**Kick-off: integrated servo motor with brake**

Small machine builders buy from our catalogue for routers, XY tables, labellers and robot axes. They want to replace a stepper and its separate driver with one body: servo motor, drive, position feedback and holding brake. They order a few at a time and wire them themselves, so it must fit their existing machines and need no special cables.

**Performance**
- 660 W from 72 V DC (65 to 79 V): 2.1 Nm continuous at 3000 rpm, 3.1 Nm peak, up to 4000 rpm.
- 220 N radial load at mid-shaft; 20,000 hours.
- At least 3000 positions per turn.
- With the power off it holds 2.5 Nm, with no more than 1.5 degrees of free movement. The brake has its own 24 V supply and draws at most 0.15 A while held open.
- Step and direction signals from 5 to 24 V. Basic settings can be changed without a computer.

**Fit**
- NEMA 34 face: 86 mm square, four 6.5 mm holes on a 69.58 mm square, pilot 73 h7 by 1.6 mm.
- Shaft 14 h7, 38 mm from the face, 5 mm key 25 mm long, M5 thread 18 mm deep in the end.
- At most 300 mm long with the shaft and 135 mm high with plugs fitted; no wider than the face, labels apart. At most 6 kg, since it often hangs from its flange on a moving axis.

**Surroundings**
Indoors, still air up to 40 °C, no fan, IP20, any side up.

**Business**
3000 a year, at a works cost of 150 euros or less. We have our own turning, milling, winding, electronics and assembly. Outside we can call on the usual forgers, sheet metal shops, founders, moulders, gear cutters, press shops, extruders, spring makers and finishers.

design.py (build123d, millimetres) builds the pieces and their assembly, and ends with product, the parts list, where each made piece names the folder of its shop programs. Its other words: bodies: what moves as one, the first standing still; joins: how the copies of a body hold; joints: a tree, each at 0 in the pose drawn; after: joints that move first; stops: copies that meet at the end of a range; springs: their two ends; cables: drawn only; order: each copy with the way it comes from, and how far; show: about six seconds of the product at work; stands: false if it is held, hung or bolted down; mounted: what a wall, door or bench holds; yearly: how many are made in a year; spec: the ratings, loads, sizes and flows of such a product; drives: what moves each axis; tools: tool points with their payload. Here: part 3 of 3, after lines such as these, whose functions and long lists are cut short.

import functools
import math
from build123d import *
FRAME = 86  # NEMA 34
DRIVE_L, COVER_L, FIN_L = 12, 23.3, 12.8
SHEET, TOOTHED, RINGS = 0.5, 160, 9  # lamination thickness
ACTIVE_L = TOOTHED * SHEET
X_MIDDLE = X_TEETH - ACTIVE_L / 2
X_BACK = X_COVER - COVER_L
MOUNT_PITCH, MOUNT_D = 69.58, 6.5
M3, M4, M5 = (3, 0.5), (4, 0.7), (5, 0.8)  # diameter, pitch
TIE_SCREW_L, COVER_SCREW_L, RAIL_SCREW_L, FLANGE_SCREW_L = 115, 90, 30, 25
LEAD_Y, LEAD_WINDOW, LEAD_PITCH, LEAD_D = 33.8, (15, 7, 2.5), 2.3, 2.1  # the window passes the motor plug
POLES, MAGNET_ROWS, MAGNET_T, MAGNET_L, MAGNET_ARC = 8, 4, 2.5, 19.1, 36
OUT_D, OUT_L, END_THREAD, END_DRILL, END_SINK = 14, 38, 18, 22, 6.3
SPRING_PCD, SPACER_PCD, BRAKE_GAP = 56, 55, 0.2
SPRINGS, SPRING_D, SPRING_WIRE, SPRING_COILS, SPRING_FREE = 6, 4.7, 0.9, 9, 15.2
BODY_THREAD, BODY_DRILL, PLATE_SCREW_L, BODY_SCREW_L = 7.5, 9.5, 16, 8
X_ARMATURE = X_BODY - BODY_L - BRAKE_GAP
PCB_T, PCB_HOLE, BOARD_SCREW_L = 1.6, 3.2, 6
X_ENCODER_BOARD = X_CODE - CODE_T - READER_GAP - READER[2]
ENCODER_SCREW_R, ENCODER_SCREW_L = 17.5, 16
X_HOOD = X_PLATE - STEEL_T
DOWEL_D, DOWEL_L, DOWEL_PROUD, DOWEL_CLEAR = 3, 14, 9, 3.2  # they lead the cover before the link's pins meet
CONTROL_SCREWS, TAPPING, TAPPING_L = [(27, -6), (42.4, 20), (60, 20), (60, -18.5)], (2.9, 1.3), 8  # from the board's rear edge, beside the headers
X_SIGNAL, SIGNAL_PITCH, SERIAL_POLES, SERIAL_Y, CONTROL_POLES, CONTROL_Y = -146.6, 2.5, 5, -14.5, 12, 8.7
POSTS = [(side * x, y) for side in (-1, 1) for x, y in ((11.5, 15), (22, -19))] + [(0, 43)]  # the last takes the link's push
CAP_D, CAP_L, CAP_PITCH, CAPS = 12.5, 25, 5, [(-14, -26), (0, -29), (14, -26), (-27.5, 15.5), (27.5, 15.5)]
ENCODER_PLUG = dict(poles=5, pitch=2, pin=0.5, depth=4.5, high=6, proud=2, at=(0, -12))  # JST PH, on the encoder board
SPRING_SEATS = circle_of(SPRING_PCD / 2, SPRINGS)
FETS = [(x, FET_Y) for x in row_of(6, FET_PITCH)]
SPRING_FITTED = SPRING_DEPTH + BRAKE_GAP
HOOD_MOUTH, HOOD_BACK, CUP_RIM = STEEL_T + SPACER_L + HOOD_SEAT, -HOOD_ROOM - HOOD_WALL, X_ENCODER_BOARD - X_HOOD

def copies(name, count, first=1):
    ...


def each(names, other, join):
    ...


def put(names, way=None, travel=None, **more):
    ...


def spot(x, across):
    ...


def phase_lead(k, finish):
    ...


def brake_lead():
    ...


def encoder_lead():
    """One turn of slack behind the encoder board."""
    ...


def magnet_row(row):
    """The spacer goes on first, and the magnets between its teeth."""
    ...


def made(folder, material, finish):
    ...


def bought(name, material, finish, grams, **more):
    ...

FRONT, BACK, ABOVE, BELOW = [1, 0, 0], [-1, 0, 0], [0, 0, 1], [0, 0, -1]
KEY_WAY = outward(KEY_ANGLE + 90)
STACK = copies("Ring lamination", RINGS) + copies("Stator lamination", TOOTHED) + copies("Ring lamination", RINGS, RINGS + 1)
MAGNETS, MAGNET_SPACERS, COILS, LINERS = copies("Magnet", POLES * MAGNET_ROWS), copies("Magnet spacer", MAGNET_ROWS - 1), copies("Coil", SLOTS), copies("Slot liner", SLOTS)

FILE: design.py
SERIAL_LEVERS, CONTROL_LEVERS = copies("Serial plug lever", SERIAL_POLES), copies("Control plug lever", CONTROL_POLES)
POWER_PARTS = ["Link socket-1", "Motor socket-1", "Brake socket-1", "Encoder lead end-1", *copies("Bus capacitor", len(CAPS))]
CONTROL_PARTS = ["Serial header-1", "Control header-1", "Power header-1", "Switch bank-1", "Alarm lamp-1", "Power lamp-1"]
CASTING, LAMINATION, HOUSING_BLACK, GREEN = "aluminium A380", "electrical steel M400-50A", "#303338 paint", "#58b878 plastic"
SERIAL_PLUG, CONTROL_PLUG = (f"spring terminal plug, {poles} poles, 2.5 mm pitch, 4 A" for poles in (SERIAL_POLES, CONTROL_POLES))
SUPPLY_PLUG = "screw terminal plug with locking flanges, 2 poles, 7.62 mm pitch, 300 V 20 A"
X_LOOP = X_HOOD + HOOD_BACK - LEAD_PITCH / 2
ENCODER_MOUTH = X_ENCODER_BOARD - PCB_T - ENCODER_PLUG["high"] - ENCODER_PLUG["proud"]

product = {
    "name": "Integrated servo motor with brake and drive, 86 mm frame, 660 W, 72 V",
    "yearly": 3000,
    "pieces": {
        "Front shield": made("front_shield", CASTING, "aluminium"),
        "Ring lamination": made("ring_lamination", LAMINATION, "#2c2a2b paint"),  # only the outside of the bonded stack is painted; each sheet lists that coat
        "Stator lamination": made("stator_lamination", LAMINATION, "#2c2a2b paint"),
        "Slot liner": made("slot_liner", "PET", "white plastic"),
        "End insulator": made("end_insulator", "PBT-GF30 V0", "black plastic"),
        "Coil": bought("enamelled copper wire 0.85 mm class F, 28 turns on one tooth", "copper", "copper", 30),
        "Winding jumpers": bought("sleeved copper wire, star point and three phase rings, laced", "copper", "#d8c890 plastic", 14),
        "Rear shield": made("rear_shield", CASTING, HOUSING_BLACK),
        "Tie screw": bought(f"motor through screw M4 x {TIE_SCREW_L}, small pan head with cross recess", "steel", "zinc steel", 12, threads=[
            {"male": True, "d": M4[0], "pitch": M4[1], "from": [0, 0, 25 - TIE_SCREW_L], "to": [0, 0, -TIE_SCREW_L]}]),
        "Wave washer": bought("wave spring washer for bearing 6203, 39.6 x 33.2 x 0.5, 3.4 high when free, 70 N at 1.9", "spring steel", "bright steel", 1.4, flexible=True),
        "Front bearing outer ring": {"bought": "BEARING 6203", "grams": 47},
        "Front bearing inner ring": {"bought": "BEARING 6203", "grams": 18},
        "Rear bearing outer ring": {"bought": "BEARING 6202", "grams": 32},
        "Rear bearing inner ring": {"bought": "BEARING 6202", "grams": 13},
        "Bore circlip": bought("bore circlip DIN 472 35 x 1.5, groove 37 x 1.6", "spring steel", "blackened spring steel", 3.3, flexible=True),
        "Shaft": made("shaft", "steel C45", "bright steel"),
        "Output key": bought("parallel key DIN6885 C 5 x 5 x 25, steel C45", "steel C45", "blackened steel", 4.8),
        "Core key": bought("parallel key DIN6885 A 6 x 6 x 16, steel C45", "steel C45", "bright steel", 4.1),
        "Hub key": bought("parallel key DIN6885 A 3 x 3 x 8, steel C45", "steel C45", "bright steel", 0.5),
        "Key tie": bought("cable tie 2.5 x 100, nylon, 80 N", "pa66", "natural white nylon", 0.3, flexible=True),  # keeps the key for shipping, and is cut off before use
        "Rotor core": made("rotor_core", "steel C45", "bright steel"),
        "Magnet": bought("NdFeB arc magnet N38SH, R21.55 x 2.5 x 19.1, 36 degrees", "neodymium", "nickel", 5.2),  # magnetised when the rotor is complete
        "Magnet spacer": made("magnet_spacer", "PBT-GF30 V0", "black plastic"),
        "Balance ring": made("balance_ring", "aluminium 6061-T6", "aluminium"),
        "Magnet sleeve": made("magnet_sleeve", "stainless steel 304", "stainless steel"),
        "Bearing circlip": bought("shaft circlip DIN 471 15 x 1, groove 14.3 x 1.1", "spring steel", "blackened spring steel", 0.7, flexible=True),
        "Brake hub": made("brake_hub", "steel C45", "bright steel"),
        "Hub circlip": bought("shaft circlip DIN 471 10 x 1, groove 9.6 x 1.1", "spring steel", "blackened spring steel", 0.4, flexible=True),
        "Friction disc": made("friction_disc", "bakelite", "#6b5436 plastic"),
        "Brake flange": made("brake_flange", CASTING, HOUSING_BLACK),
        "Lead grommet": bought("split rubber grommet 14.5 x 6.5 for a 3 mm wall", "rubber NBR", "black rubber", 0.5),
        "Flange screw": {"bought": f"ISO4762 M4x{FLANGE_SCREW_L}"},
        "Magnet body": made("magnet_body", "mild steel S235", "zinc steel"),
        "Body screw": {"bought": f"ISO4762 M3x{BODY_SCREW_L}"},
        "Brake coil": bought("potted solenoid coil 24 V 12 W, 1450 turns of 0.3 mm wire, class F, 49 x 34 x 24", "copper", "copper", 125),
        "Outlet sleeve": bought("silicone insulating sleeve 3.2 x 2, cut to length, as a bush", "silicone", "white rubber", 0.05),
        "Brake spring": made("brake_spring", "spring steel", "bright steel"),
        "Brake spacer": made("brake_spacer", "stainless steel 303", "stainless steel"),
        "Armature": made("armature", "mild steel S235", "blackened steel"),
        "Counterplate": made("counterplate", "mild steel S235", "blackened steel"),
        "Plate screw": {"bought": f"ISO4762 M3x{PLATE_SCREW_L}"},
        "Encoder housing": made("encoder_housing", "PBT-GF30 V0", "black plastic"),
        "Encoder hub": made("encoder_hub", "aluminium 6061-T6", "aluminium"),
        "Code disc": bought("reflective encoder code disc 26 x 14, 1000 lines and index", "PET", "chrome", 0.1),
        "Encoder board": made("encoder_board", "FR4", "green"),
        "Encoder reader": bought("reflective optical encoder chip, A B and index, 5 V 20 mA, gap 1 to 3 mm, 0.5 mm off the track at most", "epoxy", "black plastic", 0.04),
        "Encoder socket": bought("JST PH header, 5 poles, 2 A", "PA6", "white plastic", 0.3),
        "Encoder plug": bought("JST PH plug, 5 poles, 2 A", "PA6", "white plastic", 0.3),
        "Encoder screw": {"bought": f"ISO7045 M3x{ENCODER_SCREW_L}"},
        "Board screw": {"bought": f"ISO7045 M3x{BOARD_SCREW_L}"},
        "Brake housing": made("brake_housing", "aluminium 6063-T6", "#3a3c40 anodised aluminium"),
        "Drive housing": made("drive_housing", CASTING, HOUSING_BLACK),
        "Dowel": {"bought": f"ISO2338 {DOWEL_D}x{DOWEL_L}"},
        "Finned cover": made("finned_cover", CASTING, HOUSING_BLACK),
        "Cover screw": {"bought": f"ISO4762 M4x{COVER_SCREW_L}", "finish": "blackened steel"},
        "Rail screw": {"bought": f"ISO4762 M3x{RAIL_SCREW_L}", "finish": "blackened steel"},
        "Thermal pad": made("thermal_pad", "silicone", "#8fa3b8 rubber"),  # a soft, ceramic-filled gap pad that insulates, with one sticky side
        "Power board": made("power_board", "FR4", "green"),
        "Transistor": bought("MOSFET IRFB4115, TO-220, 150 V 104 A, 2.7 W loss", "epoxy", "black plastic", 2),
        "Bus capacitor": bought("electrolytic capacitor 150 uF 100 V, low ESR, 2.2 A ripple and 10000 h at 105 C, 12.5 x 25", "aluminium", "#1d2a5a plastic", 4.6),
        "Link socket": bought("pin header, female 2x16, 2.54 mm pitch, 8.5 mm high, 3 A a pin", "PBT", "black plastic", 2.6),
        "Motor socket": bought("Amass MR30 board connector, 3 poles, 15 A, 30 A peak", "PA6", "#e0b020 plastic", 1.2),
        "Motor plug": bought("Amass MR30 plug, 3 poles, 15 A, 30 A peak", "PA6", "#e0b020 plastic", 1.5),
        "Brake socket": bought("JST XH header, 2 poles, 3 A", "PA6", "white plastic", 0.3),
        "Brake plug": bought("JST XH plug, 2 poles, 3 A", "PA6", "white plastic", 0.3),
        "Encoder lead end": bought("JST SAN board-in connector, 5 poles, 2 A", "PA6", "white plastic", 0.3),
        "Terminal plate": made("terminal_plate", "PBT-GF30 V0", "black plastic"),
        "Terminal screw": {"bought": f"TAPPING {TAPPING[0]}x{TAPPING_L}"},
        "Control board": made("control_board", "FR4", "green"),
        "Link header": bought("pin header 2x16, 2.54 mm pitch, angled, 3 A a pin", "PBT", "black plastic", 2.8),
        "Switch bank": bought("piano DIP switch, 8 ways, low profile, 24 V 25 mA", "PBT", "#2a62b8 plastic", 1.3),
        "Alarm lamp": bought("red LED 3 mm on a spacer, 2 V 5 mA", "epoxy", "#7a1c1c plastic", 0.2),
        "Power lamp": bought("green LED 3 mm on a spacer, 2 V 5 mA", "epoxy", "#1c6a3c plastic", 0.2),
        "Serial header": bought("terminal header, upright, 5 poles, 2.5 mm pitch, 4 A", "PA6", GREEN, 0.9),
        "Control header": bought("terminal header, upright, 12 poles, 2.5 mm pitch, 4 A", "PA6", GREEN, 2),
        "Power header": bought("terminal header with flanges, upright, 2 poles, 7.62 mm pitch, 300 V 20 A", "PA6", GREEN, 3),
        "Serial plug": bought(SERIAL_PLUG, "PA6", GREEN, 3),
        "Control plug": bought(CONTROL_PLUG, "PA6", GREEN, 7),
        "Serial plug lever": bought(SERIAL_PLUG, "PA6", "#f59a23 plastic", 0.03),

        "Control plug lever": bought(CONTROL_PLUG, "PA6", "#f59a23 plastic", 0.03),
        "Power plug": bought(SUPPLY_PLUG, "PA6", GREEN, 6),
        "Power plug lock": bought(SUPPLY_PLUG, "steel", "zinc steel", 0.15),
        "Top film": made("top_film", "PC", "#2e3035 plastic"),
        "Serial label": made("side_label", "PET", "white plastic"),
        "Conformity label": made("side_label", "PET", "#c8c8c8 plastic"),
        "Table label": made("table_label", "PET", "#404044 plastic"),
    },
    "bodies": {
        "frame": ["Rear shield-1"],
        "rotor": ["Shaft-1", "Output key-1", "Core key-1", "Hub key-1", "Key tie-1", "Rotor core-1", *MAGNETS, *MAGNET_SPACERS, *copies("Balance ring", 2), "Magnet sleeve-1", "Front bearing inner ring-1",
                  "Rear bearing inner ring-1", "Bearing circlip-1", "Brake hub-1", "Hub circlip-1", "Friction disc-1", "Encoder hub-1", "Code disc-1"],
        "armature": ["Armature-1"],
    },
    "joins": [
        *[[a, b, "glue"] for a, b in zip(STACK, STACK[1:])],  # self-bonding varnish
        *each(COILS, "End insulator-1", "tie"), *each(COILS, "End insulator-2", "tie"), ["Winding jumpers-1", "Coil-1", "tie"],  # wound round them; laced
        *each(LINERS, f"Stator lamination-{TOOTHED // 2}", "glue"), ["End insulator-1", f"Stator lamination-{TOOTHED}", "glue"], ["End insulator-2", "Stator lamination-1", "glue"],  # impregnating varnish
        ["Rear bearing outer ring-1", "Rear shield-1", "press"], ["Bore circlip-1", "Rear shield-1", "snap"], *each(["Bearing circlip-1", "Hub circlip-1"], "Shaft-1", "snap"),
        *each(["Front bearing inner ring-1", "Rear bearing inner ring-1", "Rotor core-1", "Encoder hub-1", "Output key-1", "Core key-1", "Hub key-1"], "Shaft-1", "press"), ["Key tie-1", "Shaft-1", "tie"],
        *each(MAGNETS + MAGNET_SPACERS, "Rotor core-1", "glue"), *each(copies("Balance ring", 2), "Rotor core-1", "press"), *each(copies("Balance ring", 2), "Magnet sleeve-1", "glue"),
        ["Lead grommet-1", "Rear shield-1", "snap"], ["Lead grommet-2", "Brake flange-1", "snap"], *each(["Brake coil-1", "Outlet sleeve-1"], "Magnet body-1", "glue"),
        ["Encoder housing-1", "Magnet body-1", "press"], ["Code disc-1", "Encoder hub-1", "glue"], *each(copies("Dowel", 2), "Drive housing-1", "press"),
        *each(copies("Encoder screw", 2), "Counterplate-1", "glue"), *each(copies("Body screw", 3) + copies("Plate screw", 3), "Magnet body-1", "glue"),  # thread locker
        *each(["Encoder reader-1", "Encoder socket-1"], "Encoder board-1", "solder"), *each(POWER_PARTS + copies("Transistor", len(FETS)), "Power board-1", "solder"),
        *each(CONTROL_PARTS + ["Link header-1"], "Control board-1", "solder"), ["Thermal pad-1", "Finned cover-1", "glue"],
        ["Link header-1", "Link socket-1", "press"], *[[f"{name} plug-1", f"{name} socket-1", "press"] for name in ("Motor", "Brake", "Encoder")],
        *[[f"{name} plug-1", f"{name} header-1", "press"] for name in ("Serial", "Control", "Power")],
        *each(["Top film-1", "Serial label-1", "Conformity label-1"], "Drive housing-1", "glue"), *each(["Finned cover-1", "Terminal plate-1"], "Top film-1", "glue"), ["Table label-1", "Stator lamination-20", "glue"],
    ],
    "joints": [
        {"name": "shaft", "type": "hinge", "on": "frame", "moves": "rotor", "at": spot(X_MIDDLE, (0, 0)), "axis": FRONT, "after": {"brake": BRAKE_GAP}},
        # Against 243 N of springs the brake coil, at 100 C and 22 V, pulls with 510 N at the new gap and 310 N at a worn one of 0.4.
        # Closed, two faces hold 3.3 N m at a friction of only 0.3, with 0.9 degrees of backlash.
        {"name": "brake", "type": "slide", "on": "frame", "moves": "armature", "at": spot(X_ARMATURE, (0, 0)), "axis": FRONT, "range": [0, BRAKE_GAP]},
    ],
    "stops": [{"joint": "brake", "at": 0, "between": ["Armature-1", "Friction disc-1"]}, {"joint": "brake", "at": BRAKE_GAP, "between": ["Armature-1", "Magnet body-1"]}],
    "springs": [{"copy": f"Brake spring-{k + 1}", "from": ["frame", spot(X_ARMATURE + SPRING_FITTED, seat)], "to": ["armature", spot(X_ARMATURE, seat)]} for k, seat in enumerate(SPRING_SEATS)],
    "drives": [
        {"joint": "shaft", "by": ["Coil-1", "Magnet-1"], "rated": 2.1, "peak": 3.1, "speed": 4000 * 6, "brake": True},  # 0.16 N m/A at 13.1 and 19.6 A
    ],
    "tools": [{"on": "Shaft-1", "at": spot(OUT_L, (0, 0)), "payload_kg": 22}],
    # Rails:
    #   72 V (65 to 79), 10.5 A: power plug, fuse, polarity switch and suppressor diode on the control board, 8 + 8 pins of the link header, bus capacitors, six MOSFETs.
    #   12 V, 60 mA and 3.3 V, 5 mA: converter on the power board, for the gate drivers and the shunt amplifiers.
    #   5 V, 0.2 A and 3.3 V, 0.1 A: converter on the control board, for the controller, the optocouplers and the encoder.
    #   24 V, 0.125 A, and 0.5 A for 0.15 s as the brake opens: poles 11 and 12 of the control plug, for the brake alone, behind a diode against swapped wires.
    # Motor: three half bridges, 13.1 A rated and 19.6 A peak, by the motor plug and three FEP leads of 1.5 mm2 to the winding. The bus capacitors bear 11 A of ripple; 8.4 A flow at rated load.
    # Braking: the energy goes back to the supply, or is spent in the winding by a current that makes no torque. At 88 V a comparator shuts the bridge, and the controller closes the brake.
    # Brake: two isolated switches in series on the control board, by the link header, the brake plug and a twin lead. One holds the open brake at half the voltage, 3 W; the other lets it close quickly against a suppressor.
    # Inputs: pulse, direction and enable take 5 to 24 V, each through a 10 mA current regulator.
    # Encoder: 5 V, ground, A, B and index, by the encoder plug, a five-core cable and the link header to the controller's counter; current pulses find the poles at power-up.
    # Stop: the machine's stop button cuts both supplies outside; the bridge goes dead and the springs close the brake.
    "cables": [phase_lead(-1, "red rubber"), phase_lead(0, "yellow rubber"), phase_lead(1, "blue rubber"), brake_lead(), encoder_lead()],
    "order": [
        {"group": "stator", "steps": [put(STACK[0]), *[put(name, FRONT, 5) for name in STACK[1:]], put(LINERS, FRONT, ACTIVE_L + 10), put("End insulator-1", FRONT, 15), put("End insulator-2", BACK, 15),
                                      put(COILS, in_place="wound"), put("Winding jumpers-1", in_place="tied")]},
        {"group": "rotor", "steps": [put("Shaft-1"), put("Core key-1", KEY_WAY, 15), put("Rotor core-1", BACK, 175), put("Balance ring-2", BACK, 95),
                                     *[step for row in range(MAGNET_ROWS) for step in magnet_row(row)], put("Balance ring-1", FRONT, 70), put("Magnet sleeve-1", FRONT, 150),
                                     put(["Front bearing inner ring-1", "Front bearing outer ring-1"], FRONT, 60)]},
        put("Rear shield-1"), put(["Rear bearing inner ring-1", "Rear bearing outer ring-1"], FRONT, 25), put("Bore circlip-1", FRONT, 15),
        put("@stator", FRONT, 15), put("Lead grommet-1", BACK, 10),  # the motor plug passes each window before its split grommet goes in
        put("@rotor", FRONT, 180), put("Bearing circlip-1", BACK, 70),
        put("Wave washer-1", FRONT, 45), put("Front shield-1", FRONT, 65), put(copies("Tie screw", 4), FRONT, TIE_SCREW_L + 10),
        {"group": "magnet", "steps": [put("Magnet body-1"), put("Brake coil-1", BACK, 30), put("Outlet sleeve-1", BACK, 12),
                                      put("Brake flange-1", FRONT, 18), put(copies("Body screw", 3), FRONT, 30), put("Lead grommet-2", FRONT, 25)]},
        put("@magnet", BACK, 70), put(copies("Flange screw", 4), BACK, 60),
        # The brake is built up on the motor, so the disc lies on its hub before the springs are screwed down
        put("Hub key-1", KEY_WAY, 15), put("Brake hub-1", BACK, 25), put("Hub circlip-1", BACK, 15), put(copies("Brake spring", SPRINGS), BACK, 20),
        put("Armature-1", BACK, 25), put(copies("Brake spacer", 3), BACK, 10), put("Friction disc-1", BACK, 20), put("Counterplate-1", BACK, 20), put(copies("Plate screw", 3), BACK, 20),
        put("Encoder housing-1", BACK, 30), {"group": "code wheel", "steps": [put("Encoder hub-1"), put("Code disc-1", BACK, 10)]}, put("@code wheel", BACK, 15),
        {"group": "encoder", "steps": [put("Encoder board-1"), put("Encoder reader-1", FRONT, 10), put("Encoder socket-1", BACK, 10)]},
        put("@encoder", BACK, 10), put(copies("Encoder screw", 2), BACK, 20),
        put("Brake housing-1", BACK, 60), put("Drive housing-1", BACK, 75), put(copies("Dowel", 2), BACK, 10),
        {"group": "control", "steps": [put("Control board-1"), *[put(name, ABOVE, 10) for name in CONTROL_PARTS], put("Link header-1", BELOW, 10),
                                       put("Terminal plate-1", ABOVE, 15), put(copies("Terminal screw", len(CONTROL_SCREWS)), BELOW, 12)]},
        put("@control", BACK, 65),
        # The three plugs go in while the cover stands 80 mm off, which the leads' turns of slack allow
        {"group": "power stage", "steps": [put("Power board-1"), put(copies("Transistor", len(FETS)), BACK, 10), put(POWER_PARTS, FRONT, 10)]},
        {"group": "cover", "steps": [put("Finned cover-1"), put("Thermal pad-1", FRONT, 25), put("@power stage", FRONT, 25), put(copies("Board screw", len(POSTS)), FRONT, 30),
                                     put("Brake plug-1", FRONT, 25), put("Motor plug-1", FRONT, 25)]},
        put("Encoder plug-1", BACK, 15), put("@cover", BACK, 80), put(copies("Cover screw", 4), BACK, COVER_SCREW_L + 15), put(copies("Rail screw", 2), BACK, RAIL_SCREW_L + 15),
        put("Top film-1", ABOVE, 15), put(["Serial label-1", "Table label-1"], [0, -1, 0], 10), put("Conformity label-1", [0, 1, 0], 10),
        put(["Serial plug-1", *SERIAL_LEVERS], ABOVE, 20), put(["Control plug-1", *CONTROL_LEVERS], ABOVE, 20), put(["Power plug-1", *copies("Power plug lock", 2)], ABOVE, 20),
        put("Output key-1", KEY_WAY, 15), put("Key tie-1", in_place="tied"),
    ],
    "show": [{"move": {"brake": BRAKE_GAP}, "seconds": 0.4}, {"move": {"shaft": 1080}, "seconds": 2.6}, {"move": {"shaft": 900}, "seconds": 0.8}, {"move": {"shaft": 0}, "seconds": 2}, {"move": {"brake": 0}, "seconds": 0.4}],
    "spec": {
        "size": [OUT_L - X_BACK + FIN_L, FRAME, 121.6], "grams": 4500, "volts": 72, "watts": 660, "ip": 20,
        "mates": [["Front shield-1", f"holes {MOUNT_PITCH}"], ["Shaft-1", "M5"]],
        "loads": [{"joint": "shaft", "newton_metres": 3.1}, {"on": "Shaft-1", "newtons": 220, "way": BELOW, "at": spot(OUT_L / 2, (0, 0))}],
    },
    "stands": False,
    "mounted": ["Front shield-1"],
}
